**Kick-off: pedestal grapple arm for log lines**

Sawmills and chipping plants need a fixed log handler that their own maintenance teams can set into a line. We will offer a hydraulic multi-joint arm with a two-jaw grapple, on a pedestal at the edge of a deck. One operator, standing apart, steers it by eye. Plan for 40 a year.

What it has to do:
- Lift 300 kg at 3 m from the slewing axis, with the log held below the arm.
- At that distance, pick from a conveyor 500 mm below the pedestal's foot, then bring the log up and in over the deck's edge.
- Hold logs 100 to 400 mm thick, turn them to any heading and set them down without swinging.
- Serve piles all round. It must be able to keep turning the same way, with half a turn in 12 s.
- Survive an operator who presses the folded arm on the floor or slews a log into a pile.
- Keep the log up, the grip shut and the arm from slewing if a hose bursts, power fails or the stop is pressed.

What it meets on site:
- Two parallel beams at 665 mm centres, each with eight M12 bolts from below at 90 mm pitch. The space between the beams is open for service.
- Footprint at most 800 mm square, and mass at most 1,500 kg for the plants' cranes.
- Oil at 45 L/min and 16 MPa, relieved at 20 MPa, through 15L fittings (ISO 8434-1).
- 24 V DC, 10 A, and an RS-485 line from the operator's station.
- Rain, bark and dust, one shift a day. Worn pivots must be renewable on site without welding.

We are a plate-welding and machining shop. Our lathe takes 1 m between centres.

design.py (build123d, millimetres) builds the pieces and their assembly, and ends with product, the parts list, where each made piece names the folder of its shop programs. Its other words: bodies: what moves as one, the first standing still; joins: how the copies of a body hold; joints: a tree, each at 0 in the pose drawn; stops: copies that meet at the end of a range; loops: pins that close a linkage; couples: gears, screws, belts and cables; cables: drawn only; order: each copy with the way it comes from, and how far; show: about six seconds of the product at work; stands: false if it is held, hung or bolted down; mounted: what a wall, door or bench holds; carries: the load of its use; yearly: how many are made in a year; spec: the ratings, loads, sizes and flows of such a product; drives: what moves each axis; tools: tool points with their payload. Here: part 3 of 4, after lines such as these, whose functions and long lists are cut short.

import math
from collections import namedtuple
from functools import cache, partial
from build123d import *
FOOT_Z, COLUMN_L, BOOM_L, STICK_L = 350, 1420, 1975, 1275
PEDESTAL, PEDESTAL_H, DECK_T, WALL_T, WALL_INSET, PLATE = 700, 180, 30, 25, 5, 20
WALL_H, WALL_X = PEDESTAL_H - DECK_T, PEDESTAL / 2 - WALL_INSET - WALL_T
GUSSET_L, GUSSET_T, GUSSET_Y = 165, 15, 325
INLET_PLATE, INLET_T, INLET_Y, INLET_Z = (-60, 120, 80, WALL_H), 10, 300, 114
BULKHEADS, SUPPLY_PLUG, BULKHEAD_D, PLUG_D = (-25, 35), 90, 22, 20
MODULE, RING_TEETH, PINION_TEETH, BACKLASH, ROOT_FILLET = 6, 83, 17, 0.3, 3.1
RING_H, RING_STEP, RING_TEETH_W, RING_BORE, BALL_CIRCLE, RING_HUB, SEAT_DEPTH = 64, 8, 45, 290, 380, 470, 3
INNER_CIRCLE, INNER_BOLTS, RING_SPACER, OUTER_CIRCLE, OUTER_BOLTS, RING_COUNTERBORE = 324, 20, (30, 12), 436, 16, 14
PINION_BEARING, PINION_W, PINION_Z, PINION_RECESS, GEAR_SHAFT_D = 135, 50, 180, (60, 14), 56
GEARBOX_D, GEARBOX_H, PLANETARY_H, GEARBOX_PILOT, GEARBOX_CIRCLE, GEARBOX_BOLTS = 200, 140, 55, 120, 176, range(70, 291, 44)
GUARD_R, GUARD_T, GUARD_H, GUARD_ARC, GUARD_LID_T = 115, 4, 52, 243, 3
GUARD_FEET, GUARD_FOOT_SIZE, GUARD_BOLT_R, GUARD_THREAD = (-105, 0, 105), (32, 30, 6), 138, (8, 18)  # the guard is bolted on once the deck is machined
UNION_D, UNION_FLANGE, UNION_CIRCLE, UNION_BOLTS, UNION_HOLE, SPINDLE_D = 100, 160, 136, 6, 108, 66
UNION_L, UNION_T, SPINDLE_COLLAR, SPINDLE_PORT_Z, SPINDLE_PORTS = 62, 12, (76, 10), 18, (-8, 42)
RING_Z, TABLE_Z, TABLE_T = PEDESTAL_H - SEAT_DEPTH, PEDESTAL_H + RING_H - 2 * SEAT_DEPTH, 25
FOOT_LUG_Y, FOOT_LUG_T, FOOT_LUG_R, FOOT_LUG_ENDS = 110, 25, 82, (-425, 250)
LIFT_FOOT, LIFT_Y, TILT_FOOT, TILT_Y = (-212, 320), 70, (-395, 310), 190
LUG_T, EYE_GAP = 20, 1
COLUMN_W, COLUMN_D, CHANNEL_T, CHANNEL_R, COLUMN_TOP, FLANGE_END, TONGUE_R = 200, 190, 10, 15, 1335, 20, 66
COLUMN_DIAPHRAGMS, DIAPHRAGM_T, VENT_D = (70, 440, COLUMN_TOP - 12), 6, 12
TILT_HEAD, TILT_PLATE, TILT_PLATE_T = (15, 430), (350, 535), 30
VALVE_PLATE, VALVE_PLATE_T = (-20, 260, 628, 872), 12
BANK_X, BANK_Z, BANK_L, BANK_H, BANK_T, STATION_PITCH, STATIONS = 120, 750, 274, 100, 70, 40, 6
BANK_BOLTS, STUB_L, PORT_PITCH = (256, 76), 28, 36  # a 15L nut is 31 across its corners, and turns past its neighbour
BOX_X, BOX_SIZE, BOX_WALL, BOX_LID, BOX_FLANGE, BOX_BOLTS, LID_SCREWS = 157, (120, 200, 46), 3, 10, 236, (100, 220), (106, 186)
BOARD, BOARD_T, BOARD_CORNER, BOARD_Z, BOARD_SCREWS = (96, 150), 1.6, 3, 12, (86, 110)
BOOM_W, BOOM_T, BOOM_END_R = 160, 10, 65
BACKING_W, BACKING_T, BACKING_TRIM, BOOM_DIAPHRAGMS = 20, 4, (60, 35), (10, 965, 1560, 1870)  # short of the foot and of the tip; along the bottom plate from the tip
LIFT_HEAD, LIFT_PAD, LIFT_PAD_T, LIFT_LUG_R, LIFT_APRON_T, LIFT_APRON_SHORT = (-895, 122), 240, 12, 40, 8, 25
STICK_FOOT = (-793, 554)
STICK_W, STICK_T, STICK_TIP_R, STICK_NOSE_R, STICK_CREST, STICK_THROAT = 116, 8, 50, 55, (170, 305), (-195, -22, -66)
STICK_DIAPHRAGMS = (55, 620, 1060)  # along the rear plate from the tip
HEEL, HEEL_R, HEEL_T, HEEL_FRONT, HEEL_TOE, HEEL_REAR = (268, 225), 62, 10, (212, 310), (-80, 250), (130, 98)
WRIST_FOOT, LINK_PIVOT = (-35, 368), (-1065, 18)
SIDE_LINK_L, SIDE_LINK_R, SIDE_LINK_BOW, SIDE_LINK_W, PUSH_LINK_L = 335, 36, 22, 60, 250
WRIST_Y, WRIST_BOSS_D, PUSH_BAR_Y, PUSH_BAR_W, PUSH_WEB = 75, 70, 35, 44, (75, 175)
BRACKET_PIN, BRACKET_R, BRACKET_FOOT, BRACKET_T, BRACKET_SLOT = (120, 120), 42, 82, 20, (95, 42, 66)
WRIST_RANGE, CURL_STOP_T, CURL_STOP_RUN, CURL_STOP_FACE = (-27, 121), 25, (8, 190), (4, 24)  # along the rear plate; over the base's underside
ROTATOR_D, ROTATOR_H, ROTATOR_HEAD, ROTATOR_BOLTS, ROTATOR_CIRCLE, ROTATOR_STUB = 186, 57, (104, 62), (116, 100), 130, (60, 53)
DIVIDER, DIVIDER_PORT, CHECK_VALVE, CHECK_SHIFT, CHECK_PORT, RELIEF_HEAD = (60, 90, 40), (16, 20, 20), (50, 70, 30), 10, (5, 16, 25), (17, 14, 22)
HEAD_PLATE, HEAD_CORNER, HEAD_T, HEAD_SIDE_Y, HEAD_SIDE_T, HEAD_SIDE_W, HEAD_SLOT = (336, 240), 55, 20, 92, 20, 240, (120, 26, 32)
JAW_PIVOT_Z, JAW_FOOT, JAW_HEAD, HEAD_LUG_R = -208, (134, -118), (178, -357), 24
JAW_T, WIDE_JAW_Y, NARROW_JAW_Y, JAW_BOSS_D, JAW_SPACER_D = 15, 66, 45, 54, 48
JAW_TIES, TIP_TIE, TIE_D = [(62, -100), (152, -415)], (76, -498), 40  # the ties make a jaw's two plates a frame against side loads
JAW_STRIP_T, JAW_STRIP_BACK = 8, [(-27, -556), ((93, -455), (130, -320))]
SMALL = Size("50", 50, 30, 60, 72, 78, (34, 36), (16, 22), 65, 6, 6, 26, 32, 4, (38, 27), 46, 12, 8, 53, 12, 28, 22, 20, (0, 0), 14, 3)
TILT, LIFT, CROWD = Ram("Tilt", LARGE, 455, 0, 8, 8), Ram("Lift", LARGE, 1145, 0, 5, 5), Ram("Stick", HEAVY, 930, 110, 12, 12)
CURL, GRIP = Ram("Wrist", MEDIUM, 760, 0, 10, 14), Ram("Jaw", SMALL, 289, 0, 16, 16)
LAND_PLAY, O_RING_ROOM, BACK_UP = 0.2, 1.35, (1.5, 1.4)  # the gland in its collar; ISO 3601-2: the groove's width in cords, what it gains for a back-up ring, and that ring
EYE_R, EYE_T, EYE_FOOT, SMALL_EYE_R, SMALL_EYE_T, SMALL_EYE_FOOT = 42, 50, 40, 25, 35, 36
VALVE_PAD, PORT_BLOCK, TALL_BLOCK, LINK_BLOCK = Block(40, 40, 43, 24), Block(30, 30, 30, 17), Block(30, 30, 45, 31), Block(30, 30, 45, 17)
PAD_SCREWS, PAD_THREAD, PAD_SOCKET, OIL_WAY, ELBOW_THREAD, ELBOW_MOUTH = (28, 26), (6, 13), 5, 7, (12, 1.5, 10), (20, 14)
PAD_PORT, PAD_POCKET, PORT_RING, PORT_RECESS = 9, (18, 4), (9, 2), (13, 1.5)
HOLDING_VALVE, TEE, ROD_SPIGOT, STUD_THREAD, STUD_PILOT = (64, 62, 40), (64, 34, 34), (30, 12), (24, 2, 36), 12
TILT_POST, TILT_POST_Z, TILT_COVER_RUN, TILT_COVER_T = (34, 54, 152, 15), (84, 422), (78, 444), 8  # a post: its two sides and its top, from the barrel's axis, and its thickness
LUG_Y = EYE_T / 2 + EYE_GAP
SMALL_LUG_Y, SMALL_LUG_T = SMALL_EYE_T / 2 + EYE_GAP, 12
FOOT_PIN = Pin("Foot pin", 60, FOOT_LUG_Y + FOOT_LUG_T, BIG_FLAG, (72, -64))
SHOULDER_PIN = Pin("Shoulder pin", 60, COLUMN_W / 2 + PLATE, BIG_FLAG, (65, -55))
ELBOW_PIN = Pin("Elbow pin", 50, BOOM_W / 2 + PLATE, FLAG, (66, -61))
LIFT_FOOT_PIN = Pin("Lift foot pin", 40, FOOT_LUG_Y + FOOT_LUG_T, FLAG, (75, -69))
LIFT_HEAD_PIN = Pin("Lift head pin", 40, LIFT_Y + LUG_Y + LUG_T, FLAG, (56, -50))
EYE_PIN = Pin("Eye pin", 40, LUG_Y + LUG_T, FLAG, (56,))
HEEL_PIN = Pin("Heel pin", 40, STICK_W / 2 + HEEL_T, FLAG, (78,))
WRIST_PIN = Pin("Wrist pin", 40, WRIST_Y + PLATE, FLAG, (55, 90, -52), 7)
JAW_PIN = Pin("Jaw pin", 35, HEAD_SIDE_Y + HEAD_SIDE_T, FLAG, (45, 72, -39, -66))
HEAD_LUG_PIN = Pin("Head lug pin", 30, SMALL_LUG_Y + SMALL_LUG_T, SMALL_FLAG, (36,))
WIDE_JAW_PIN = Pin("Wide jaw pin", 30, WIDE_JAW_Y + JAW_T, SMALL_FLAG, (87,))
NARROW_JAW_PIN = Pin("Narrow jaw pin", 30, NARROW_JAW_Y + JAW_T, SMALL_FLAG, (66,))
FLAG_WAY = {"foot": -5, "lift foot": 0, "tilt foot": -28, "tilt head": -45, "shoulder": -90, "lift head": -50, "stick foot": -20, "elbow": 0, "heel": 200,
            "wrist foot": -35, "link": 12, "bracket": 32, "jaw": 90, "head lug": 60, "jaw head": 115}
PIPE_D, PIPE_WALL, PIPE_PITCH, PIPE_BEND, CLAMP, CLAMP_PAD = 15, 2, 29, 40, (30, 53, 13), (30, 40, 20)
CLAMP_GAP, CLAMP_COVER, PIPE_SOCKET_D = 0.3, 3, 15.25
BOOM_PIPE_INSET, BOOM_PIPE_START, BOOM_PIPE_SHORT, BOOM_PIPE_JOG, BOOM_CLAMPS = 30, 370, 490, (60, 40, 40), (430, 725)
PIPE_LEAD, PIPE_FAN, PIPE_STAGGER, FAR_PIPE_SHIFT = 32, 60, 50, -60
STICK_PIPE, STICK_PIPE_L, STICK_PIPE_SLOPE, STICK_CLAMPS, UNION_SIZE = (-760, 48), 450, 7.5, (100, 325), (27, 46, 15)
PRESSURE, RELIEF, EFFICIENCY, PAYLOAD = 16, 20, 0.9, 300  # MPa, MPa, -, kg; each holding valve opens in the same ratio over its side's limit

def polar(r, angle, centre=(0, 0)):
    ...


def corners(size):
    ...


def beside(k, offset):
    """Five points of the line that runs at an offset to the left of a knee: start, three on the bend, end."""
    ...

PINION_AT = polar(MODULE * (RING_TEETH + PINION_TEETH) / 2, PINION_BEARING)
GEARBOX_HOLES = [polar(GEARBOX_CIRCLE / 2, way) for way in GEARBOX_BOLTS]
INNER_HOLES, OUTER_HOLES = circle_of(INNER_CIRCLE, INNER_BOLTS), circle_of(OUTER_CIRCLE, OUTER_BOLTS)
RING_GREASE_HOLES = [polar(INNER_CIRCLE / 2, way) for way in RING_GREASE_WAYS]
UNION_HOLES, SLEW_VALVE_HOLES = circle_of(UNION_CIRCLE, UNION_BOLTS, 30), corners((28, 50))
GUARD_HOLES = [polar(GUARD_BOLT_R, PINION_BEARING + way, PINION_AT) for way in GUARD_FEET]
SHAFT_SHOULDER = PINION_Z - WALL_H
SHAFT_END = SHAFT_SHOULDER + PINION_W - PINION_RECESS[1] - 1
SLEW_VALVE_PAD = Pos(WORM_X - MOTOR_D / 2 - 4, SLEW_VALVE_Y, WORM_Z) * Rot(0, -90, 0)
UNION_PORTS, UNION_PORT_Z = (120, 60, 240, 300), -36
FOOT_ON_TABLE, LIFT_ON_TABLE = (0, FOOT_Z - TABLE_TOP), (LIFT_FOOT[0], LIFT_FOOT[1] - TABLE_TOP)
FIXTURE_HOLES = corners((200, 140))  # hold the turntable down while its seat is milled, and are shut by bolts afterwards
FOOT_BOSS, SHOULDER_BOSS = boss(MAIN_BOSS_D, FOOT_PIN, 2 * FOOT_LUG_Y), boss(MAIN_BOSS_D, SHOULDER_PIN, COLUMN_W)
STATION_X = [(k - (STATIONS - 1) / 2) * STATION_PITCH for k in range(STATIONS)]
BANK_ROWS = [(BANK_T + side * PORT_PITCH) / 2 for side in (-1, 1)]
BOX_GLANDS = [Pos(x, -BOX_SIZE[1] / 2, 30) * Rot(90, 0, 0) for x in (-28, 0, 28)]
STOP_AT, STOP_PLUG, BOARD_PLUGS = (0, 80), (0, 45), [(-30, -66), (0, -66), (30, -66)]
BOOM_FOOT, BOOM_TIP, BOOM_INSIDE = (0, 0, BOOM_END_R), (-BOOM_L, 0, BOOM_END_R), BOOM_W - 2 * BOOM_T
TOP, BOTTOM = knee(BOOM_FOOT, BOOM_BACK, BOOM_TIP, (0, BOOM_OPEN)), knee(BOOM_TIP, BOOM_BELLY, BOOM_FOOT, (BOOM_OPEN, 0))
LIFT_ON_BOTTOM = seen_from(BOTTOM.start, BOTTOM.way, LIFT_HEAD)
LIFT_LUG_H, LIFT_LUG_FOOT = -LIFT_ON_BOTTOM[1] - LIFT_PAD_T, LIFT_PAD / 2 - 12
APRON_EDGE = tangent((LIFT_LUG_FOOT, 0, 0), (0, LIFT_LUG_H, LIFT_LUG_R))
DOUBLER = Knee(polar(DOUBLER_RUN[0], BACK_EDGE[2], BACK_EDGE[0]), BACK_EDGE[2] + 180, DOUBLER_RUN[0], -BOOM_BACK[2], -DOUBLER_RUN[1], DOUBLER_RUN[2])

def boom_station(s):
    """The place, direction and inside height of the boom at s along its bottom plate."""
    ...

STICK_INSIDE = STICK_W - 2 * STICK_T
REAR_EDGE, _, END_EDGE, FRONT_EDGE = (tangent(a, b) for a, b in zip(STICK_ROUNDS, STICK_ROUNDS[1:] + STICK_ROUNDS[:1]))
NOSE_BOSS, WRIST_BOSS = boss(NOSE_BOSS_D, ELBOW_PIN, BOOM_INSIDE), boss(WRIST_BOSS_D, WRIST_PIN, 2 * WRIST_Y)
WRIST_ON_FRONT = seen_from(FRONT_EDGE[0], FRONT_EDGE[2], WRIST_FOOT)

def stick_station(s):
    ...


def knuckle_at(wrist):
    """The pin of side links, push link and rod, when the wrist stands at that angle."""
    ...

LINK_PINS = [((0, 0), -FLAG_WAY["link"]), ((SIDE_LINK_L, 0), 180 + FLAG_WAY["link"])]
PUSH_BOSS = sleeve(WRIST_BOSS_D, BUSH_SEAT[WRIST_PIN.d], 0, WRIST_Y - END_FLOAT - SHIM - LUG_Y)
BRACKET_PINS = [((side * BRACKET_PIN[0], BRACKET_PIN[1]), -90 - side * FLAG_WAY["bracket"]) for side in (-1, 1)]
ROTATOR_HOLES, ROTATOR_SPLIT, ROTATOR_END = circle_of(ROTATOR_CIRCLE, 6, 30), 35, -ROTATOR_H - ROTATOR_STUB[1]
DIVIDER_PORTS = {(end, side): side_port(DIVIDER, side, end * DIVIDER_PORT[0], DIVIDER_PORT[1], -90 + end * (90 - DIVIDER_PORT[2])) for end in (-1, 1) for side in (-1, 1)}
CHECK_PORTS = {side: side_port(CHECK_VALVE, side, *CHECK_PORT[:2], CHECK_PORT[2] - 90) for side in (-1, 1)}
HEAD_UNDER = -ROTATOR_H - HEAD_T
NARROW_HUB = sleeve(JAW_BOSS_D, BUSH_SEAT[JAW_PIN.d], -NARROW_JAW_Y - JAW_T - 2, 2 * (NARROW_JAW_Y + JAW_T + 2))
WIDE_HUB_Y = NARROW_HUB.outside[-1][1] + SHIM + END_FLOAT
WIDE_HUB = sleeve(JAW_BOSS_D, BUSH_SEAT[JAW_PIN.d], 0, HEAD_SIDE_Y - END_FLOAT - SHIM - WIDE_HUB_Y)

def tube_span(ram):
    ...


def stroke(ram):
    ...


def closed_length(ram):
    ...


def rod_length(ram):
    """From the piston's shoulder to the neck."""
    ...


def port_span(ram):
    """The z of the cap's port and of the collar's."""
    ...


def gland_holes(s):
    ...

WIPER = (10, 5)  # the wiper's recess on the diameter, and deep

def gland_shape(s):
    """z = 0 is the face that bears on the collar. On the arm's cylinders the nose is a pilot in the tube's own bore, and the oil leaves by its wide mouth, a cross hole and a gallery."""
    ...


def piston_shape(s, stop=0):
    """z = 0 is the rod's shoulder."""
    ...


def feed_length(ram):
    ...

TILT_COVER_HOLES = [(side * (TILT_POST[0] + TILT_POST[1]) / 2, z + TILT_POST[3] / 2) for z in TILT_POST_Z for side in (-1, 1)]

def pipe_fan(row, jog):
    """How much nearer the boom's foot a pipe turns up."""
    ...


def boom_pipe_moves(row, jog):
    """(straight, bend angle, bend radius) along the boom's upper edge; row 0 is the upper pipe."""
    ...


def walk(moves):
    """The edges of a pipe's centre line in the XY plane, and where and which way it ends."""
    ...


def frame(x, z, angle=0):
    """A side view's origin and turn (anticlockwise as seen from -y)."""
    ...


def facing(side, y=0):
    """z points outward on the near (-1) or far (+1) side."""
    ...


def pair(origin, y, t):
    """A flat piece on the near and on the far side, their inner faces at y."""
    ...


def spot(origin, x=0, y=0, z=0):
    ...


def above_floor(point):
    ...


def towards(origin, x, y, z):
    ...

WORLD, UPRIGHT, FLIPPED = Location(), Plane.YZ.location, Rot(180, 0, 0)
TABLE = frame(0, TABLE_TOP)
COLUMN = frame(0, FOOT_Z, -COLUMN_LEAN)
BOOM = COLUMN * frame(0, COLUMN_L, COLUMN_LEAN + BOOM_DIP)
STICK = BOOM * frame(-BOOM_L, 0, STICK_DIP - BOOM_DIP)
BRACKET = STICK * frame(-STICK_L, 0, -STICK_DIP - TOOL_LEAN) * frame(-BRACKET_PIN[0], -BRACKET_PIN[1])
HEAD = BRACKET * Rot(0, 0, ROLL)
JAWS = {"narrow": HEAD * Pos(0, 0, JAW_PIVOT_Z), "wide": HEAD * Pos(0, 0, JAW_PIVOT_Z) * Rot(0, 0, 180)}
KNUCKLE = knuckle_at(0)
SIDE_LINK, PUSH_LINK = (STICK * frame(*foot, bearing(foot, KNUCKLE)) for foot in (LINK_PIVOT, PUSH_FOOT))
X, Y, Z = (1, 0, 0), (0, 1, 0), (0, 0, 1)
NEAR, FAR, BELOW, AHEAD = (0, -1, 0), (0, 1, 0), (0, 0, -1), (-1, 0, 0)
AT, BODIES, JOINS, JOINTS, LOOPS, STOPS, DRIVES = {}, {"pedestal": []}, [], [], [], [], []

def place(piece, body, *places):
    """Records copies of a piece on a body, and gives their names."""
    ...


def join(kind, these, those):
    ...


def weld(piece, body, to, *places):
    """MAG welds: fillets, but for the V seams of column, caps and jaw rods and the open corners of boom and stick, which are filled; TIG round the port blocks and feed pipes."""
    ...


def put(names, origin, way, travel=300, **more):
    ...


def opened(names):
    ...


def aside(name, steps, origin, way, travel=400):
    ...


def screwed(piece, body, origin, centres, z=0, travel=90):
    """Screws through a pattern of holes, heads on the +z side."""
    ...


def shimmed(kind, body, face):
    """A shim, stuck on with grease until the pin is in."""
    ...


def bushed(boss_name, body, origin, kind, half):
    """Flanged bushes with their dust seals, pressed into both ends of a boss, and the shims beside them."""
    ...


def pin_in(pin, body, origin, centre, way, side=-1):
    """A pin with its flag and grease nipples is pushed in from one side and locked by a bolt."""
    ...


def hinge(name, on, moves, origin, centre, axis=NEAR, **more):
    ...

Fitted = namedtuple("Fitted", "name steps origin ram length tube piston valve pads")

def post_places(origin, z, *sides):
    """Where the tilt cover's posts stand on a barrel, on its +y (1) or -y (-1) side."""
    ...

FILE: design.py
def cylinder(name, ram, on, foot, to, head, ports, valve_end=0, block="Port block", valve_kind="Holding valve", stop=None):
    """One cylinder between two pins; foot and head are their frames, and the ports face about that way. stop: the length at which two other copies meet before the piston bottoms, and these."""
    s, barrel, ram_body = ram.size, f"{name} barrel", f"{name} rod"
    along, across = head.position - foot.position, Vector(towards(foot, *Y))
    side = across.cross(along).normalized()
    origin, length = Plane(foot.position, x_dir=side * math.copysign(1, side.dot(Vector(ports))), z_dir=along).location, along.length
    at = lambda z: origin * Pos(0, 0, z)
    eye, bush, eye_t = ("Small eye", "Small eye bush", SMALL_EYE_T) if s is SMALL else ("Eye", "Eye bush", EYE_T)

    tube = place(f"{ram.name} tube", barrel, at(tube_span(ram)[0]))
    cap, collar = weld(f"Cap {s.name}", barrel, tube, at(s.eye)), weld(f"Collar {s.name}", barrel, tube, at(tube_span(ram)[1] - s.socket))
    foot_eye = weld(eye, barrel, cap, origin * facing(1, -eye_t / 2))
    steps = [{"put": tube}, put(cap, origin, BELOW, 30), put(collar, origin, Z, 30), put(foot_eye, origin, BELOW, 30)]
    pads = [origin * Pos(flat, 0, z) * Rot(0, 90, 0) * Rot(0, 0, turn) for flat, z, turn in zip(s.flats, port_span(ram), (180, 0))]
    if s is not SMALL:  # the block is welded all round before the pipe goes in, and the valve's pad slides on last
        ends, way = (cap, collar), 2 * valve_end - 1
        middle = sum(port_span(ram)) / 2 - way * (VALVE_PAD.length - PORT_BLOCK.length) / 4
        plain = weld(block, barrel, ends[1 - valve_end], pads[1 - valve_end])
        feed = weld(f"{ram.name} feed pipe", barrel, plain, origin * Pos(s.flats[valve_end] + VALVE_PAD.pipe_z, 0, middle - feed_length(ram) / 2))
        steps += [put(plain, origin, X, 30), {"put": feed, "path": [list(spot(origin, *move) - origin.position) for move in ((0, 0, 10 * way), (60, 0, 0))]},
                  put(weld("Valve pad", barrel, feed + ends[valve_end], pads[valve_end]), origin, (0, 0, way), 80)]
    if ram is TILT:
        outer = math.copysign(1, foot.position.Y * towards(origin, *Y)[1])
        steps += [put(weld("Cap post", barrel, cap, *post_places(origin, TILT_POST_Z[0], outer)), origin, X, 60),
                  put(weld("Collar post", barrel, collar, *post_places(origin, TILT_POST_Z[1], -1, 1)), origin, X, 60)]
    foot_bush = place(bush, barrel, origin * facing(1))
    join("press", foot_bush, foot_eye)
    steps.append(put(foot_bush, origin, Y, 60))

    shoulder = at(length - s.eye - s.neck[1] - rod_length(ram))
    rod = place(f"{ram.name} rod", ram_body, shoulder)
    neck = weld(f"Neck {s.name}", ram_body, rod, shoulder * Pos(0, 0, rod_length(ram))) if s is not SMALL else []
    head_eye, head_bush = weld(eye, ram_body, neck or rod, at(length) * facing(-1, -eye_t / 2)), place(bush, ram_body, at(length) * facing(1))
    join("press", head_bush, head_eye)
    seated, shape, land = at(ram.face - s.flange), gland_shape(s), piston_shape(s)
    head_gland, piston = place(f"Gland {s.name}", barrel, seated), place("Stop piston" if ram.stop else f"Piston {s.name}", ram_body, shoulder)
    _, groove_z, groove_w = shape.grooves[0]
    gland_seals = [place(f"Rod seal {s.rod}", barrel, seated * Pos(0, 0, shape.grooves_in[0][1] + 0.5)),
                   place(f"Back-up ring {s.name}", barrel, seated * Pos(0, 0, groove_z + groove_w - BACK_UP[1])),
                   place(f"Gland O-ring {s.name}", barrel, seated * Pos(0, 0, groove_z + O_RING_ROOM * s.cord / 2))]
    scraper = place(f"Wiper {s.rod}", barrel, seated * Pos(0, 0, s.flange - WIPER[1]))
    join("press", scraper, head_gland)  # its steel case is sold oversize, and drawn as fitted
    piston_seals = [place(f"Piston seal {s.name}", ram_body, shoulder * Pos(0, 0, -s.piston / 2)),
                    place(f"Piston O-ring {s.seat}", ram_body, shoulder * Pos(0, 0, land.grooves_in[0][1] + land.grooves_in[0][2] / 2))]
    stud = place("Piston stud", ram_body, shoulder) if ram is LIFT else []
    inner = [{"put": rod}, *[put(neck, origin, Z, 30)] * bool(neck), put(head_eye, origin, Z, 30), put(head_bush, origin, Y, 60), *[put(stud, origin, BELOW, 60)] * bool(stud),
             *aside(f"{name} gland", [{"put": head_gland}, *map(opened, gland_seals), put(scraper, origin, Z, 20)], origin, BELOW, rod_length(ram) + 150),
             *aside(f"{name} piston", [{"put": piston}, *map(opened, piston_seals)], origin, BELOW, 100 + ram.stop),
             put(place(f"Piston nut M{s.nut}", ram_body, shoulder * Pos(0, 0, -s.piston) * FLIPPED), origin, BELOW, 40)]
    steps += aside(f"{name} rod set", inner, origin, Z, ram.face)
    for way in (-1, 1):
        screws = place(f"Gland screw M{s.screw}", barrel, *[seated * Pos(x, y, s.flange) for x, y in gland_holes(s) if way * (x + y / 100) > 0])
        steps.append({"put": screws, "path": [list(spot(origin, *move) - origin.position) for move in ((0, 0, 32), (way * 100, 0, 0))]})
    valve = pads[valve_end] * Pos(0, 0, VALVE_PAD.height * (s is not SMALL))
    if s is SMALL:
        steps += [put(place("Check valve", barrel, valve), origin, X, 20), put(place("Port elbow", barrel, pads[1]), origin, X, 20)]
        steps += [put(place("Port elbow", barrel, valve * port), valve * port, Z, 20) for port in CHECK_PORTS.values()]
    else:
        steps += [screwed("Port O-ring", barrel, valve, [(-PAD_PORT, 0), (PAD_PORT, 0)], PORT_RECESS[1] / 2, 20), put(place(valve_kind, barrel, valve), valve, Z, 30),
                  screwed("Valve screw M6", barrel, valve, corners(PAD_SCREWS), HOLDING_VALVE[2], 60)]
    if ram is TILT:
        cover_at = origin * Pos(TILT_POST[2], 0, 0) * UPRIGHT
        steps += [put(place("Tilt cover", barrel, cover_at), cover_at, Z, 60),
                  screwed("Guard bolt", barrel, cover_at, [(x, z) for x, z in TILT_COVER_HOLES if x * outer > 0 or z > TILT_POST_Z[1]], TILT_COVER_T, 60)]
    if block == "Link block":
        steps.append(put(place("Link elbow", barrel, pads[1] * Pos(0, 0, LINK_BLOCK.height)), origin, X, 20))

    out, (longest, meeting) = length - closed_length(ram), stop or (closed_length(ram) + stroke(ram), piston + head_gland)
    hinge(f"{name} foot", on, barrel, foot, (0, 0))
    JOINTS.append({"name": f"{name} stroke", "type": "slide", "on": barrel, "moves": ram_body, "at": above_floor(seated.position), "axis": towards(origin, *Z), "range": [-out, longest - length]})
    STOPS.extend([{"joint": f"{name} stroke", "at": -out, "between": piston + cap}, {"joint": f"{name} stroke", "at": longest - length, "between": meeting}])
    LOOPS.append({"between": [ram_body, to], "at": above_floor(head.position), "axis": towards(foot, *Y)})
    return Fitted(name, steps, origin, ram, length, tube[0], piston[0], valve, pads)


def drive(rams, speed, pulls=False):
    """The force of an axis's cylinder, or of its two in parallel, the way that they lift."""
    first = rams[0]
    force = math.pi / 4 * (first.ram.size.bore ** 2 - pulls * first.ram.size.rod ** 2) * len(rams) * EFFICIENCY * (first.ram.pull if pulls else first.ram.push)
    # the near cylinder of a pair is rated for both, and the brake is the counterbalance or check valve on the barrel
    DRIVES.append({"joint": f"{first.name} stroke", "by": [first.tube, first.piston], "rated": round(force, -2), "peak": round(force * RELIEF / PRESSURE, -2), "speed": speed, "brake": True})


def clamped(body, wall, side, y, stations, layers, ends):
    """Pipes in stacked twin clamps on a link's side. layers: for each, the pipes as (piece, place, moves)."""
    pads = weld("Clamp pad", body, wall, *[at * facing(side, y) for at in stations])
    steps = []
    for k, layer in enumerate(layers):
        middle = y + CLAMP_PAD[2] + (2 * k + 1) * CLAMP[2]
        under, over = (place(piece, body, *[at * facing(side, middle) * turn for at in stations]) for piece, turn in (("Clamp half", FLIPPED), ("Clamp cap" if layer is layers[-1] else "Clamp half", WORLD)))
        steps.append(put(under, WORLD, (0, side, 0), 30))
        for piece, at, moves in layer:
            at = at * facing(-1, -side * middle)
            tube, (_, end, way) = place(piece, body, at), walk(moves)
            mouths = [at * Rot(0, -90, 0), at * Pos(*end) * Rot(0, 0, way) * Rot(0, 90, 0)]
            unions = place("Pipe union", body, *[m * Rot(0, 0, 90) for m in mouths])
            join("crimp", unions, tube)  # the nut drives a cutting ring into the pipe, and comes off again
            join("clamp", under + over, tube)
            ends.append([m * Pos(0, 0, UNION_SIZE[1] - UNION_SIZE[2]) for m in mouths])
            steps += aside(tube[0] + " with unions", [{"put": tube}, *[put([u], m, Z, 30) for u, m in zip(unions, mouths)]], WORLD, (0, side, 0), 60)
        steps.append(put(over, WORLD, (0, side, 0), 30))
    bolts = place("Long clamp bolt" if len(layers) > 1 else "Clamp bolt", body, *[at * facing(side, middle + CLAMP[2] + CLAMP_COVER) for at in stations])
    return put(pads, WORLD, (0, side, 0), 30), steps + [put(bolts, WORLD, (0, side, 0), 70)]


# Pedestal
deck = place("Pedestal top", "pedestal", Pos(0, 0, WALL_H))
front_wall, rear_wall = (weld("Pedestal wall", "pedestal", deck, Pos(x, 0, 0) * UPRIGHT) for x in (-WALL_X - WALL_T, WALL_X))
inlet_plate = weld("Inlet plate", "pedestal", deck, facing(-1, -INLET_Y - INLET_T))
gussets = [weld("Gusset", "pedestal", deck + wall, *pair(Rot(0, 0, turn) * frame(-WALL_X, WALL_H), GUSSET_Y, GUSSET_T)) for wall, turn in ((front_wall, 0), (rear_wall, 180))]
guard = place("Pinion guard", "pedestal", Pos(*PINION_AT, PEDESTAL_H) * Rot(0, 0, PINION_BEARING - GUARD_ARC / 2))
guard_lid = weld("Guard lid", "pedestal", guard, Pos(*PINION_AT, PEDESTAL_H + GUARD_H) * Rot(0, 0, PINION_BEARING))
guard_feet = weld("Guard foot", "pedestal", guard, *[Pos(*PINION_AT, PEDESTAL_H) * Rot(0, 0, PINION_BEARING + way) for way in GUARD_FEET])
base_steps = [{"put": deck}, put(front_wall + rear_wall, WORLD, BELOW), put(gussets[0] + gussets[1] + inlet_plate, WORLD, BELOW),
              *aside("guard", [{"put": guard}, put(guard_feet, WORLD, BELOW, 30), put(guard_lid, WORLD, Z, 30)], WORLD, Z, 80),
              screwed("Guard bolt", "pedestal", WORLD, GUARD_HOLES, PEDESTAL_H + GUARD_FOOT_SIZE[2])]
INLETS = [Pos(x, 0, INLET_Z) * facing(1, INLET_Y + INLET_T) for x in (*BULKHEADS, SUPPLY_PLUG)]
base_steps += [put(place("Bulkhead fitting", "pedestal", *INLETS[:2]) + place("Supply plug", "pedestal", INLETS[2]), WORLD, FAR, 60),
               put(place("Bulkhead nut", "pedestal", *[at * Pos(0, 0, -INLET_T) * FLIPPED for at in INLETS[:2]]) + place("Plug nut", "pedestal", INLETS[2] * Pos(0, 0, -INLET_T) * FLIPPED), WORLD, NEAR, 40)]

# Turntable on its slewing ring
table = place("Turntable", "turntable", Pos(0, 0, TABLE_Z))
lugs = weld("Foot lug", "turntable", table, *pair(TABLE, FOOT_LUG_Y, FOOT_LUG_T))
lift_bosses = [weld("Lift foot boss", "turntable", [name], frame(*LIFT_FOOT) * facing(side, LIFT_Y + LUG_Y)) for name, side in zip(lugs, (-1, 1))]
lift_lugs = weld("Lift foot lug", "turntable", table, *pair(TABLE * frame(LIFT_FOOT[0], 0), LIFT_Y - LUG_Y - LUG_T, LUG_T))
tilt_lugs = [weld("Tilt foot lug", "turntable", table, *pair(TABLE * frame(TILT_FOOT[0], 0), y, LUG_T)) for y in (TILT_Y - LUG_Y - LUG_T, TILT_Y + LUG_Y)]
toothed_ring, inner_ring = place("Toothed ring", "turntable", Pos(0, 0, RING_Z + RING_STEP)), place("Inner ring", "pedestal", Pos(0, 0, RING_Z))
base_steps += aside("turntable", [{"put": table}, put(lugs, WORLD, Z, 200), put(lift_bosses[0], WORLD, FAR, 40), put(lift_bosses[1], WORLD, NEAR, 40),
                                  *[put(names, WORLD, Z, 200) for names in (lift_lugs, *tilt_lugs)], put(toothed_ring + inner_ring, WORLD, BELOW, 100),
                                  screwed("Ring screw", "turntable", Pos(0, 0, RING_Z + RING_STEP + RING_COUNTERBORE) * FLIPPED, OUTER_HOLES)], WORLD, Z, 100)
UNDER_DECK = Pos(0, 0, WALL_H) * FLIPPED
# The inner row has hexagon heads, which a ring spanner reaches above the gear motor
base_steps += [screwed("Ring spacer", "pedestal", UNDER_DECK, INNER_HOLES, 0, 20), screwed("Ring bolt", "pedestal", UNDER_DECK, INNER_HOLES, RING_SPACER[1]),
               put(place("Grease nipple", "pedestal", *[Pos(x, y, WALL_H) * FLIPPED for x, y in RING_GREASE_HOLES]), WORLD, BELOW, 40)]

# Slew drive and rotary union
GEARBOX = Pos(*PINION_AT, WALL_H)
SHAFT = GEARBOX * Rot(0, 0, PINION_BEARING + 180 + (PINION_BEARING * RING_TEETH / 360 % 1 + 0.5) * 360 / PINION_TEETH)
gear_motor, gear_shaft, pinion = place("Gear motor", "pedestal", GEARBOX), place("Gear shaft", "pinion", SHAFT), place("Pinion", "pinion", SHAFT * Pos(0, 0, SHAFT_SHOULDER))
END_PLATE_AT, SLEW_VALVE = SHAFT * Pos(0, 0, SHAFT_END + 1), GEARBOX * SLEW_VALVE_PAD
spindle, cover = place("Union spindle", "turntable", Pos(0, 0, TABLE_Z)), place("Spindle cover", "turntable", TABLE)
join("press", cover, spindle)
base_steps += [put(place("Union housing", "pedestal", Pos(0, 0, WALL_H)) + spindle, WORLD, BELOW, 250), screwed("Union screw", "pedestal", UNDER_DECK, UNION_HOLES, UNION_T),
               put(cover, WORLD, Z, 60), screwed("Blanking bolt", "turntable", TABLE, FIXTURE_HOLES)]
base_steps += aside("slew drive", [{"put": gear_motor + gear_shaft}, put(pinion, WORLD, Z, 60),
                                   put(place("End plate", "pinion", END_PLATE_AT), WORLD, Z, 30), screwed("Pinion bolt", "pinion", END_PLATE_AT, [(0, 0)], 6),
                                   put(place("Slew valve", "pedestal", SLEW_VALVE), SLEW_VALVE, Z, 30), screwed("Valve screw M5", "pedestal", SLEW_VALVE, SLEW_VALVE_HOLES, 48)], WORLD, BELOW, 250)
base_steps.append(screwed("Screw M12", "pedestal", GEARBOX * FLIPPED, [(x, -y) for x, y in GEARBOX_HOLES], PLANETARY_H, 130))
ORDER = aside("base", base_steps, WORLD, Z)
hinge("slew", "pedestal", "turntable", WORLD, (0, TABLE_Z), Z)  # endless, through the rotary union
hinge("pinion", "pedestal", "pinion", GEARBOX, (0, SHAFT_SHOULDER), Z)
DRIVES.append({"joint": "slew", "by": gear_motor + gear_shaft, "rated": 5500, "peak": 6900, "speed": 20, "brake": True})  # 1200 N m at the pinion

# Column
far_channel = place("Column channel", "column", COLUMN * facing(-1, -COLUMN_W / 2))
near_channel = weld("Column channel", "column", far_channel, COLUMN * Rot(0, 0, 180) * facing(-1, -COLUMN_W / 2))
webs = weld("Column diaphragm", "column", far_channel, *[COLUMN * Pos(0, 0, s) for s in COLUMN_DIAPHRAGMS])
join("weld", [webs[0], webs[-1]], near_channel)
foot_boss = weld("Foot boss", "column", far_channel + near_channel, COLUMN * facing(1))
cheeks = [weld("Cheek", "column", channel, at) for channel, at in zip((near_channel, far_channel), pair(COLUMN * frame(0, COLUMN_L), COLUMN_W / 2, PLATE))]
cross_plate = weld("Tilt cross plate", "column", far_channel + near_channel, COLUMN * Pos(COLUMN_D / 2, 0, 0) * UPRIGHT)
TILT_LUGS = COLUMN * frame(COLUMN_D / 2, TILT_HEAD[1], 90)
tilt_lugs = [weld("Tilt head lug", "column", cross_plate, *pair(TILT_LUGS, y, LUG_T)) for y in (TILT_Y - LUG_Y - LUG_T, TILT_Y + LUG_Y)]
carrier = weld("Valve carrier", "column", far_channel, COLUMN * facing(-1, -COLUMN_W / 2 - VALVE_PLATE_T))

BANK, BOX = COLUMN * frame(BANK_X, BANK_Z) * facing(1, COLUMN_W / 2 + VALVE_PLATE_T), COLUMN * frame(BOX_X, BANK_Z) * facing(-1, -COLUMN_W / 2)
LID, STOP = BOX * Pos(0, 0, BOX_SIZE[2]), BOX * Pos(*STOP_AT, BOX_SIZE[2] + BOX_LID)
ORDER += aside("column", [
    {"put": far_channel}, put(webs, COLUMN, NEAR), put(near_channel, COLUMN, NEAR), put(foot_boss, COLUMN, NEAR), put(cheeks[0], COLUMN, NEAR), put(cheeks[1] + carrier, COLUMN, FAR),
    *aside("tilt bracket", [{"put": cross_plate}, *[put(names, COLUMN, AHEAD) for names in tilt_lugs]], COLUMN, X),
    *bushed(foot_boss, "column", COLUMN, "Main", FOOT_BOSS.outside[-1][1]),
    put(place("Valve bank", "column", BANK), BANK, Z), screwed("Bank screw", "column", BANK, corners(BANK_BOLTS), BANK_T),
    put(place("Driver box", "column", BOX), BOX, Z, 60), screwed("Box screw", "column", BOX, corners(BOX_BOLTS), BOX_WALL, 60),
    put(place("Cable gland", "column", *[BOX * at for at in BOX_GLANDS]), BOX, NEAR, 30),
    put(place("Driver board", "column", BOX * Pos(0, 0, BOARD_Z)), BOX, Z, 60), screwed("Board screw", "column", BOX, corners(BOARD_SCREWS), BOARD_Z + BOARD_T, 60),
    *aside("box lid", [{"put": place("Box lid", "column", LID)}, put(place("Stop button", "column", STOP), BOX, Z, 40),
                       put(place("Stop button nut", "column", STOP * Pos(0, 0, -BOX_WALL) * FLIPPED), BOX, BELOW, 40)], BOX, Z, 40),
    screwed("Lid screw", "column", LID, corners(LID_SCREWS), BOX_LID, 30)], WORLD, Z)
ORDER += pin_in(FOOT_PIN, "turntable", TABLE, FOOT_ON_TABLE, FLAG_WAY["foot"])
hinge("tilt", "turntable", "column", COLUMN, (0, 0), range=[-23, 21])

# Boom
near_side, far_side = ([name] for name in place("Boom side", "boom", *pair(BOOM, BOOM_INSIDE / 2, BOOM_T)))
ON_TOP, ON_BOTTOM = (BOOM * frame(*k.start, k.way) for k in (TOP, BOTTOM))
backings = [weld("Top backing", "boom", wall, a) + weld("Bottom backing", "boom", wall, b)
            for wall, a, b in zip((near_side, far_side), *[pair(at, BOOM_INSIDE / 2 - BACKING_T, BACKING_T) for at in (ON_TOP * Pos(BACKING_TRIM[0], 0, 0), ON_BOTTOM * Pos(BACKING_TRIM[1], 0, 0))])]
bottom, top = weld("Boom bottom", "boom", near_side + far_side, ON_BOTTOM), weld("Boom top", "boom", near_side + far_side, ON_TOP)
webs = [weld(f"Boom {word} web", "boom", near_side + far_side + bottom, BOOM * frame(*boom_station(s)[0], boom_station(s)[1]) * UPRIGHT)[0] for word, s in zip(("tip", "lift", "knee", "foot"), BOOM_DIAPHRAGMS)]
join("weld", top, webs[:1])
shoulder_boss = weld("Shoulder boss", "boom", near_side + far_side, BOOM * facing(1))
elbow_cheeks = [weld("Elbow cheek", "boom", wall, at) for wall, at in zip((near_side, far_side), pair(BOOM * frame(-BOOM_L, 0), BOOM_W / 2, PLATE))]
UNDER_PAD = ON_BOTTOM * Pos(LIFT_ON_BOTTOM[0], 0, -LIFT_PAD_T)
LIFT_LUGS = UNDER_PAD * frame(0, 0, 180)
pad = weld("Lift pad", "boom", bottom, UNDER_PAD)
lift_lugs = [weld("Lift head lug", "boom", pad, *pair(LIFT_LUGS, y, LUG_T)) for y in (LIFT_Y - LUG_Y - LUG_T, LIFT_Y + LUG_Y)]
APRON = LIFT_LUGS * frame(*APRON_EDGE[0], APRON_EDGE[2]) * Pos(0, 0, -LIFT_APRON_T)
apron = weld("Lift apron", "boom", pad + lift_lugs[0] + lift_lugs[1], APRON)
doubler = weld("Boom doubler", "boom", top, BOOM * frame(*DOUBLER.start, DOUBLER.way))
stick_lugs = weld("Stick foot lug", "boom", doubler, *pair(BOOM, LUG_Y, LUG_T))
run = beside(TOP, BOOM_PIPE_INSET)
CLAMPS = [ON_TOP * frame(BOOM_CLAMPS[0], BOOM_PIPE_INSET), ON_TOP * frame(*run[2], TOP.angle / 2), ON_TOP * frame(*polar(BOOM_CLAMPS[1], TOP.angle, run[3]), TOP.angle)]
PIPE_MOUTH = BOOM_PIPE_INSET - PIPE_PITCH / 2 - PIPE_BEND - PIPE_LEAD
plain, offset = ([(f"{word} {kind}", ON_TOP * frame(BOOM_PIPE_START - PIPE_BEND - pipe_fan(row, jog), PIPE_MOUTH, 90), boom_pipe_moves(row, jog)) for row, word in enumerate(("Upper", "Lower"))]
                 for kind, jog in (("pipe", False), ("offset pipe", True)))
BOOM_LINES = []  # the two mouths of each pipe: roll, roll, wrist, wrist, jaws, jaws
near_pads, near_lines = clamped("boom", near_side, -1, BOOM_W / 2, CLAMPS, [offset, plain], BOOM_LINES)
far_pads, far_lines = clamped("boom", far_side, 1, BOOM_W / 2, CLAMPS, [plain], BOOM_LINES)
boom_steps = [{"put": far_side}, put(backings[1], BOOM, NEAR), put(bottom, BOOM, NEAR), put(webs, BOOM, NEAR), *aside("near boom side", [{"put": near_side}, put(backings[0], BOOM, FAR)], BOOM, NEAR),
              put(top, BOOM, Z), put(shoulder_boss + elbow_cheeks[0], BOOM, NEAR), put(elbow_cheeks[1], BOOM, FAR), put(pad, UNDER_PAD, BELOW), *[put(names, UNDER_PAD, BELOW) for names in lift_lugs],
              put(apron, APRON, BELOW, 60), put(doubler, BOOM, Z), put(stick_lugs, BOOM, Z), near_pads, far_pads, *bushed(shoulder_boss, "boom", BOOM, "Main", SHOULDER_BOSS.outside[-1][1]), *near_lines, *far_lines]
hinge("boom", "column", "boom", BOOM, (0, 0), FAR, range=[-17, 48])

# Lift and tilt cylinders
lifts = [cylinder(f"{word} lift", LIFT, "turntable", frame(*LIFT_FOOT) * Pos(0, side * LIFT_Y, 0), "boom", BOOM * frame(*LIFT_HEAD) * Pos(0, side * LIFT_Y, 0), AHEAD, 0, "Link block", valve)
         for word, side, valve in (("near", -1, "Holding valve"), ("far", 1, "Teed valve"))]
tilts = [cylinder(f"{word} tilt", TILT, "turntable", frame(*TILT_FOOT) * Pos(0, side * TILT_Y, 0), "column", COLUMN * frame(*TILT_HEAD) * Pos(0, side * TILT_Y, 0), Z, 1, "Tall port block")
         for word, side in (("near", -1), ("far", 1))]
for ram in lifts:
    ORDER += aside(ram.name + " cylinder", ram.steps, ram.origin, Z, 200)
ORDER += pin_in(LIFT_FOOT_PIN, "turntable", TABLE, LIFT_ON_TABLE, FLAG_WAY["lift foot"])
for ram, side in zip(tilts, (-1, 1)):
    ORDER += aside(ram.name + " cylinder", ram.steps, ram.origin, X, 130)
    ORDER += pin_in(EYE_PIN, "turntable", Pos(0, side * TILT_Y, 0), TILT_FOOT, FLAG_WAY["tilt foot"], side)
    ORDER += pin_in(EYE_PIN, "column", TILT_LUGS * Pos(0, side * TILT_Y, 0), (0, COLUMN_D / 2 - TILT_HEAD[0]), FLAG_WAY["tilt head"], side)
ORDER += aside("boom", boom_steps, WORLD, Z) + pin_in(SHOULDER_PIN, "column", COLUMN, (0, COLUMN_L), FLAG_WAY["shoulder"])
ORDER += pin_in(LIFT_HEAD_PIN, "boom", LIFT_LUGS, (0, LIFT_LUG_H), FLAG_WAY["lift head"])
drive(tilts, 50)
drive(lifts, 70)

# Stick
near_side, far_side = ([name] for name in place("Stick side", "stick", *pair(STICK, STICK_INSIDE / 2, STICK_T)))
ON_REAR, ON_END, ON_FRONT = (STICK * frame(*edge[0], edge[2]) for edge in (REAR_EDGE, END_EDGE, FRONT_EDGE))
rear, end, front = (weld(f"Stick {word}", "stick", near_side + far_side, at) for word, at in (("rear", ON_REAR), ("end", ON_END), ("front", ON_FRONT)))
webs = [weld(f"Stick {word} web", "stick", near_side + far_side + rear, STICK * frame(*stick_station(s)[0], stick_station(s)[1]) * UPRIGHT)[0] for word, s in zip(("tip", "middle", "root"), STICK_DIAPHRAGMS)]
nose_boss = weld("Nose boss", "stick", near_side + far_side, STICK * facing(1))
tip_boss, link_boss = (weld("Wrist boss", "stick", near_side + far_side, STICK * frame(*centre) * facing(1)) for centre in ((-STICK_L, 0), LINK_PIVOT))
heel_steps = []
for wall, side, at in zip((near_side, far_side), (-1, 1), pair(STICK, STICK_W / 2, HEEL_T)):
    heel = weld("Heel plate", "stick", wall, at)
    heel_steps += aside(heel[0] + " with boss", [{"put": heel}, put(weld("Heel boss", "stick", heel, STICK * frame(*HEEL) * facing(side, LUG_Y)), STICK, (0, -side, 0), 40)], STICK, (0, side, 0), 100)
WRIST_LUGS = ON_FRONT * frame(WRIST_ON_FRONT[0], 0, 180)
wrist_lugs = weld("Wrist foot lug", "stick", front, *pair(WRIST_LUGS, LUG_Y, LUG_T))
curl_stops = weld("Curl stop", "stick", rear, *pair(ON_REAR, STICK_INSIDE / 2 - CURL_STOP_T, CURL_STOP_T))
STICK_LINES, pads, lines = [], [], []  # roll, roll, jaws, jaws
for wall, side, shift in ((near_side, -1, 0), (far_side, 1, FAR_PIPE_SHIFT)):
    run = STICK * frame(*STICK_PIPE, STICK_PIPE_SLOPE) * frame(shift, 0)
    layer = [("Stick pipe", run * frame(-row * PIPE_STAGGER / 2, row * PIPE_PITCH / 2), [(STICK_PIPE_L, 0, 0)]) for row in (1, -1)]
    welded, fitted = clamped("stick", wall, side, STICK_W / 2, [run * frame(s, 0) for s in STICK_CLAMPS], [layer], STICK_LINES)
    pads, lines = pads + [welded], lines + fitted
ORDER += aside("stick", [
    {"put": far_side}, put(rear, STICK, NEAR), put(webs, STICK, NEAR), put(near_side, STICK, NEAR), put(end, ON_END, BELOW), put(front, ON_FRONT, BELOW), put(nose_boss + tip_boss + link_boss, STICK, NEAR),
    *heel_steps, put(wrist_lugs, ON_FRONT, BELOW), put(curl_stops, ON_REAR, BELOW), *pads, *bushed(nose_boss, "stick", STICK, "Elbow", NOSE_BOSS.outside[-1][1]),
    *bushed(tip_boss, "stick", STICK * frame(-STICK_L, 0), "Wrist", WRIST_BOSS.outside[-1][1]), *bushed(link_boss, "stick", STICK * frame(*LINK_PIVOT), "Wrist", WRIST_BOSS.outside[-1][1]), *lines], WORLD, AHEAD)
ORDER += pin_in(ELBOW_PIN, "boom", BOOM, (-BOOM_L, 0), FLAG_WAY["elbow"])
hinge("stick", "boom", "stick", STICK, (0, 0), range=[-43, 61])  # nothing but the operator keeps the grapple off the pedestal when the stick is drawn right in
crowd = cylinder("stick", CROWD, "boom", BOOM * frame(*STICK_FOOT), "stick", STICK * frame(*HEEL), Z)
ORDER += aside("stick cylinder", crowd.steps, crowd.origin, X, 200)
ORDER += pin_in(EYE_PIN, "boom", BOOM, STICK_FOOT, FLAG_WAY["stick foot"]) + pin_in(HEEL_PIN, "stick", STICK, HEEL, FLAG_WAY["heel"])
drive([crowd], 120, pulls=True)

# Wrist bracket, rotator and grapple head
base_plate = place("Bracket base", "bracket", BRACKET)
bracket_sides = weld("Bracket side", "bracket", base_plate, *pair(BRACKET, WRIST_Y, PLATE))
rotator = place("Rotator housing", "bracket", BRACKET) + place("Rotator shaft", "head", HEAD)
head_top = place("Head top", "head", HEAD * Pos(0, 0, HEAD_UNDER))
head_sides = weld("Head side", "head", head_top, *pair(HEAD * frame(0, HEAD_UNDER), HEAD_SIDE_Y, HEAD_SIDE_T))
HEAD_ENDS, UNDER_STUB = {"narrow": HEAD, "wide": HEAD * Rot(0, 0, 180)}, HEAD * Pos(0, 0, ROTATOR_END) * FLIPPED
head_lugs = weld("Head lug", "head", head_top, *[at for turned_head in HEAD_ENDS.values() for at in pair(turned_head * frame(JAW_FOOT[0], HEAD_UNDER), SMALL_LUG_Y, SMALL_LUG_T)])
ORDER += aside("wrist", [{"put": base_plate}, put(bracket_sides[:1], BRACKET, NEAR), put(bracket_sides[1:], BRACKET, FAR), put(rotator, BRACKET, BELOW, 120),
                         screwed("Rotator screw", "bracket", BRACKET, corners(ROTATOR_BOLTS), BRACKET_T, 60),
                         *aside("head", [{"put": head_top}, put(head_lugs, HEAD, BELOW), put(head_sides, HEAD, BELOW)], HEAD, BELOW, 80),
                         screwed("Rotator screw", "head", HEAD * Pos(0, 0, HEAD_UNDER) * FLIPPED, ROTATOR_HOLES),
                         *aside("divider", [{"put": place("Flow divider", "head", UNDER_STUB)},
                                            *[put(place("Port elbow", "head", UNDER_STUB * port), UNDER_STUB * port, Z, 20) for port in DIVIDER_PORTS.values()]], HEAD, BELOW, 120),
                         screwed("Valve screw M6", "head", UNDER_STUB, corners(PAD_SCREWS), DIVIDER[2])], BRACKET, BELOW)
ORDER += pin_in(WRIST_PIN, "bracket", BRACKET, *BRACKET_PINS[1])
hinge("wrist", "stick", "bracket", STICK, (-STICK_L, 0), range=list(WRIST_RANGE))
hinge("roll", "bracket", "head", BRACKET, (0, -ROTATOR_SPLIT), Z)
DRIVES.append({"joint": "roll", "by": rotator, "rated": 700, "peak": 880, "speed": 180, "brake": False})  # 393 cm3, at 16 and at 20 MPa

# Four-bar links and wrist cylinder
push_web = place("Push web", "push link", PUSH_LINK * Pos(0, 0, PUSH_BAR_W / 2 - STICK_T))
bars = [weld("Push bar", "push link", push_web, at) for at in pair(PUSH_LINK, PUSH_BAR_Y, PLATE)]
push_boss = weld("Wrist boss", "push link", bars[0] + bars[1], PUSH_LINK * facing(1))
steps, pressed = [{"put": push_web}, put(bars[0], STICK, NEAR), put(bars[1], STICK, FAR), put(push_boss, STICK, NEAR)], []
for push_bar, side in zip(bars, (-1, 1)):
    fork = PUSH_LINK * frame(PUSH_LINK_L, 0) * facing(side, LUG_Y)
    fork_boss, fork_bush = weld("Push boss", "push link", push_bar, fork), place("Eye bush", "push link", fork * Pos(0, 0, PUSH_BOSS.outside[-1][1] / 2))
    join("press", fork_bush, fork_boss)
    steps.append(put(fork_boss, fork, Z, 60))
    pressed += [put(fork_bush, fork, Z, 60), shimmed("Wrist", "push link", fork * Pos(0, 0, PUSH_BOSS.outside[-1][1]))]
ORDER += aside("push link", steps + pressed + bushed(push_boss, "push link", PUSH_LINK, "Wrist", WRIST_BOSS.outside[-1][1]), PUSH_LINK, Z, 200)
ORDER += pin_in(WRIST_PIN, "bracket", BRACKET, *BRACKET_PINS[0])
curl = cylinder("wrist", CURL, "stick", STICK * frame(*WRIST_FOOT), "side links", STICK * frame(*KNUCKLE), AHEAD, stop=(math.dist(WRIST_FOOT, knuckle_at(WRIST_RANGE[1])), base_plate + curl_stops[:1]))
ORDER += aside("wrist cylinder", curl.steps, curl.origin, X, 200) + pin_in(EYE_PIN, "stick", WRIST_LUGS, (0, -WRIST_ON_FRONT[1]), FLAG_WAY["wrist foot"])
side_links = place("Side link", "side links", *pair(SIDE_LINK, WRIST_Y, PLATE))
ORDER += [put(side_links[:1], STICK, NEAR, 60), put(side_links[1:], STICK, FAR, 60), *pin_in(WRIST_PIN, "side links", SIDE_LINK, *LINK_PINS[0]), *pin_in(WRIST_PIN, "side links", SIDE_LINK, *LINK_PINS[1])]
hinge("side links", "stick", "side links", STICK, LINK_PIVOT)
hinge("push link", "side links", "push link", STICK, KNUCKLE)
LOOPS.append({"between": ["push link", "bracket"], "at": above_floor(PUSH_LINK.position), "axis": list(Y)})
drive([curl], 130, pulls=True)

# Jaws
jaw_steps, grips = {}, {}
for word, y, ties, flag_side in (("narrow", NARROW_JAW_Y, [*JAW_TIES, TIP_TIE], 1), ("wide", WIDE_JAW_Y, JAW_TIES, -1)):
    jaw, body, kind = JAWS[word], f"{word} jaw", word.capitalize()
    blades = [[name] for name in place("Jaw plate", body, *pair(jaw, y, JAW_T))]
    spacers = [weld(f"{kind} spacer", body, blade, jaw * frame(*JAW_HEAD) * facing(side, SMALL_LUG_Y)) for blade, side in zip(blades, (-1, 1))]
    bars = weld(f"{kind} tie", body, blades[0] + blades[1], *[jaw * frame(*centre) * facing(1, -y) for centre in ties])
    steps = [{"put": blades[1]}, put(spacers[1] + bars, jaw, NEAR, 200), *aside(body + " side", [{"put": blades[0]}, put(spacers[0], jaw, FAR, 80)], jaw, NEAR, 100)]
    if word == "narrow":
        hubs, seats = weld("Narrow hub", body, blades[0] + blades[1], jaw * facing(1)) * 2, NARROW_HUB.outside[-1][1] - 12.5
        steps.append(put(hubs[:1], jaw, NEAR, 150))
        face = NARROW_HUB.outside[-1][1]
    else:
        hubs, seats = [weld("Wide hub", body, blade, jaw * facing(side, WIDE_HUB_Y))[0] for blade, side in zip(blades, (-1, 1))], WIDE_HUB_Y + WIDE_HUB.outside[-1][1] / 2
        strips = [weld("Jaw strip", body, blade, at) for blade, at in zip(blades, pair(jaw, y + JAW_T, JAW_STRIP_T))]
        steps += [put([hub] + strip, jaw, (0, side, 0), 40) for hub, strip, side in zip(hubs, strips, (-1, 1))]
        face = WIDE_HUB_Y + WIDE_HUB.outside[-1][1]
    for hub, side in zip(hubs, (-1, 1)):
        bush = place("Jaw bush", body, jaw * facing(side, seats))
        join("press", bush, [hub])
        steps += [put(bush, jaw, (0, side, 0), 40), shimmed("Jaw", body, jaw * facing(side, face))]
    hinge(body, "head", body, jaw, (0, 0), range=[-12, 44])  # past closed the jaws clamp a log of 90
    grips[word] = cylinder(body, GRIP, "head", HEAD_ENDS[word] * frame(*JAW_FOOT), body, jaw * frame(*JAW_HEAD), towards(jaw, *AHEAD))
    drive([grips[word]], 70)
    ORDER += aside(body, steps, jaw, (1, 0, -1), 400)
    jaw_steps[word] = [*aside(body + " cylinder", grips[word].steps, jaw, X, 200),
                       *pin_in(HEAD_LUG_PIN, "head", HEAD_ENDS[word], JAW_FOOT, FLAG_WAY["head lug"], flag_side),
                       *pin_in(WIDE_JAW_PIN if word == "wide" else NARROW_JAW_PIN, body, jaw, JAW_HEAD, FLAG_WAY["jaw head"], flag_side)]
ORDER += pin_in(JAW_PIN, "head", HEAD, (0, JAW_PIVOT_Z), FLAG_WAY["jaw"]) + jaw_steps["narrow"] + jaw_steps["wide"]

# ---------------------------------------------------------------- hoses and cables
# Oil: a separate power unit gives 45 L/min at 16 MPa. P and T run from the bulkheads to the rotary union, from its housing to the slew valve, which sits on
#   the gear motor and also opens its brake, and from its spindle to the valve bank. Stations 1 to 6 feed tilt, lift, jaws, stick, roll and wrist, two lines each.
#   Each station limits its own pressures. Twin cylinders are linked valve to valve by hoses, and the lift's rod sides, which carry no load, at their collars too.
#   The jaw lines pass through the rotator's shaft to the flow divider under it, which keeps the jaws in step; a check valve on each cap locks its jaw, whatever line bursts.
#   A jaw that is forced open or shut yields at 20 MPa: its oil passes the relief in that valve, the divider's bypass and the spool, whose centre opens both lines to the tank.
# 24 V, 10 A, from the power unit's cabinet: supply plug - slip ring - driver board (fused), with the RS-485 pair of the operator's station in the same cable.
#   Coil rail 24 V, 6 A (one coil of each valve): board - stop button - watchdog relay - coils. Either cuts every coil: spools centre, holding and check valves shut and the slew brake sets.
#   The controller measures each coil's current and the rail's; it lets the relay drop when one flows that it hasn't asked for, and so does a controller that hangs.
#   The operator's station, outside the arm's reach, has a stop of its own that cuts the pump and the 24 V.
#   Twelve bank coils of 0.8 A: board outputs 1 to 12, by the two looms. Two slew coils: outputs 13 and 14, back through the slip ring.
#   5 V, 50 mA: the board's regulator, for its controller and line receiver. There are no encoders: the operator steers by eye.
HOSE, WRAPPED, WIRE = "black rubber", "#dcdcd8 plastic", "dark grey plastic"
ARM_HOSE_D, WRAP_D = 20, 46
CABLES = []


def via(body, origin, *points):
    return [(body, spot(origin, *point)) for point in points]


on_pedestal, on_table, on_column = partial(via, "pedestal", WORLD), partial(via, "turntable", TABLE), partial(via, "column", COLUMN)
on_boom, on_stick, on_bracket = partial(via, "boom", BOOM), partial(via, "stick", STICK), partial(via, "bracket", BRACKET)


def on_barrel(ram, *points):
    return via(f"{ram.name} barrel", ram.origin, *points)


def headings(points):
    """The direction of a smooth line at each of its points but the first and the last."""
    return [((b - a).normalized() + (c - b).normalized()).normalized() for a, b, c in zip(points, points[1:], points[2:])]


def cable(d, finish, points, directions):
    CABLES.append({"d": d, "finish": finish, "through": [[body, above_floor(point), [round(v, 3) for v in along]] for (body, point), along in zip(points, directions)]})


def line(d, finish, start, way, end, directions=None):
    """start and end are (body, port), and a port's z points out of it."""
    points = [(start[0], start[1].position), *way, (end[0], end[1].position)]
    cable(d, finish, points, [towards(start[1], *Z), *(directions or headings([point for _, point in points])), towards(end[1], *BELOW)])


def wrapped_pair(finish, starts, way, ends):
    """Two hoses side by side, in one spiral guard from the first point of their way to the last."""
    first, last = ([port.position for _, port in ports] for ports in (starts, ends))
    directions, across = headings([(first[0] + first[1]) / 2, *[point for _, point in way], (last[0] + last[1]) / 2]), [first[1] - first[0]]
    for along in directions:
        across.append((across[-1] - along * across[-1].dot(along)).normalized())
    for start, end, side in zip(starts, ends, (-1, 1)):
        line(ARM_HOSE_D, finish, start, [(body, point + step * side * ARM_HOSE_D / 2) for (body, point), step in zip(way, across[1:])], end, directions)
    cable(WRAP_D, finish, way, directions)


def bank_port(station, row, way):
    return "column", BANK * Pos(STATION_X[station], -way * (BANK_H / 2 + STUB_L), BANK_ROWS[row]) * Rot(90 * way, 0, 0)


def valve_port(ram, side, row):
    """On a holding valve's near (-1) or far (+1) side, or at its end (0)."""
    length, width, height = HOLDING_VALVE
    side, offset = side * round(towards(ram.valve, *Y)[1]), (row - 0.5) * PORT_PITCH
    return f"{ram.name} barrel", ram.valve * (Pos(offset, 0, height / 2) * facing(side, width / 2) if side else Pos(length / 2, offset, height / 2) * Rot(0, 90, 0))


def radial(origin, way, radius, z):
    return origin * Rot(0, 0, way) * Pos(radius, 0, z) * Rot(0, 90, 0)


def elbow_mouth(seat):
    return radial(seat, 0, *ELBOW_MOUTH)


# The way of each line of a pair; where it crosses a joint it is a tenth or more longer than its ends ever stand apart
TO_SLEW_VALVE = [on_pedestal((-120, -130, 115), (-265, -155, 125), (-305, -80, 90)),
                 on_pedestal((10, -165, 115), (-120, -185, 100), (-260, -150, 65), (-310, -70, 65))]
TO_BANK = [on_table((140, -10, 35)) + on_column((190, 50, 200), (150, 175, 370), (140, 135, 560)),
           on_table((130, 65, 25)) + on_column((215, 115, 175), (190, 195, 380), (180, 135, 560))]
TO_TILT = [on_column((20, 170, 590), (30, 280, 470), (-20, 320, 310), (-140, 325, 235), (-215, 290, 245)),
           on_column((30, 200, 595), (50, 300, 470), (-10, 335, 295), (-145, 340, 210), (-230, 295, 220))]
TILT_LINK = [on_barrel(tilts[1], (125, -15, 150), (95, 25, 40), (55, 110, -15), (55, 250, -15), (95, 335, 40), (125, 365, 150)),
             on_barrel(tilts[1], (125, 15, 150), (115, 45, 30), (80, 130, -20), (80, 270, -20), (115, 355, 30), (125, 395, 150))]
TO_LIFT = [on_column((40, 125, 570), (-50, 120, 440), (-115, 95, 350)) + on_barrel(lifts[1], (-60, 70, 290), (50, 70, 300), (155, 67, 315), (225, 40, 230)),
           on_column((55, 150, 560), (-35, 125, 430), (-115, 95, 320)) + on_barrel(lifts[1], (-60, 70, 255), (50, 70, 255), (170, 65, 280), (215, 10, 215))]
LIFT_LINK = [on_barrel(lifts[1], (106, 21, 320), (106, 88, 375), (106, 160, 320)),
             on_barrel(lifts[1], (122, -15, 305), (130, 52, 355), (122, 119, 300))]
ROD_SIDE_LINK = on_barrel(lifts[1], (116, 20, 1010), (116, 70, 990), (116, 120, 1010))
OVER_SHOULDER = {
    "roll": on_column((195, 115, 995), (125, 35, 1325)) + on_boom((105, -20, 260), (45, -70, 330)),
    "wrist": on_column((245, 130, 995), (165, 10, 1330)) + on_boom((120, -65, 255), (40, -125, 345)),
    "jaws": on_column((95, 155, 1005), (130, 140, 1330)) + on_boom((130, 85, 265), (40, 105, 350)),
    "stick": on_column((145, 140, 1000), (130, 85, 1330)) + on_boom((105, 35, 250), (0, 0, 345), (-150, 0, 345), (-345, 0, 460), (-510, -25, 530), (-700, -85, 555)) + on_barrel(crowd, (90, -120, 40))}
ROUND_ELBOW = {
    "roll": on_boom((-1795, -130, 55), (-1945, -130, 90)) + on_stick((-110, -110, 120), (-190, -95, 120)),
    "wrist": on_boom((-1635, -155, 140), (-1785, -165, 85), (-1940, -180, 115)) + on_stick((-90, -165, 165), (-160, -150, 315), (-145, -120, 425)),
    "jaws": on_boom((-1655, 110, 135), (-1795, 180, -5)) + on_stick((-125, 245, -85), (-195, 150, 75))}
ROUND_WRIST = {
    "roll": on_stick((-895, -90, 0), (-1000, -110, -115), (-1095, -150, -110), (-1160, -155, -20)) + on_bracket((20, -70, 190)),
    "jaws": on_stick((-960, 95, -20), (-1075, 145, -90), (-1160, 160, -30)) + on_bracket((25, 85, 190))}
# A jaw's hose arches over the foot pin of its cylinder and turns back to the valve, in one plane: as the jaw opens, the valve swings toward the loop, and the loop rolls
TO_JAW = ([(58, 59, -115), (104, 59, -100), (152, 58, -102)], [(52, 55, 18), (43, 51, 57), (4, 49, 70)])  # on the head, and on the barrel
TO_SLEW_COILS = [on_pedestal((-60, -115, 85), (-150, -140, 80), (-285, -140, 95)),
                 on_pedestal((-95, -95, 100), (-230, -105, 130), (-300, -40, 125), (-295, 25, 95))]
SUPPLY_WAY = on_pedestal((105, 150, 110), (100, 45, 105))
UP_COLUMN = on_table((30, 75, 15), (140, 90, 45)) + on_column((150, 70, 260), (140, 70, 480))
TO_LOOMS = [on_column((200, 75, 570), (280, 150, 575), (285, 243, 665)),
            on_column((200, 60, 585), (235, 75, 555), (295, 150, 600), (290, 243, 772))]

# Pressure and return
UNION_OUTLETS = [radial(Pos(0, 0, WALL_H), way, UNION_D / 2 - 3 + STUB_L, UNION_PORT_Z) for way in UNION_PORTS]
for k in (0, 1):
    line(20, HOSE, ("pedestal", INLETS[k] * Pos(0, 0, -INLET_T - 24) * FLIPPED), [], ("pedestal", UNION_OUTLETS[k]))
    line(14, HOSE, ("pedestal", UNION_OUTLETS[2 + k]), TO_SLEW_VALVE[k], ("pedestal", SLEW_VALVE * Pos(0, (k - 0.5) * PORT_PITCH, 62)))
    line(20, HOSE, ("turntable", radial(TABLE, SPINDLE_PORTS[k], SPINDLE_D / 2, SPINDLE_PORT_Z)), TO_BANK[k], bank_port(3 + k, 0, -1))
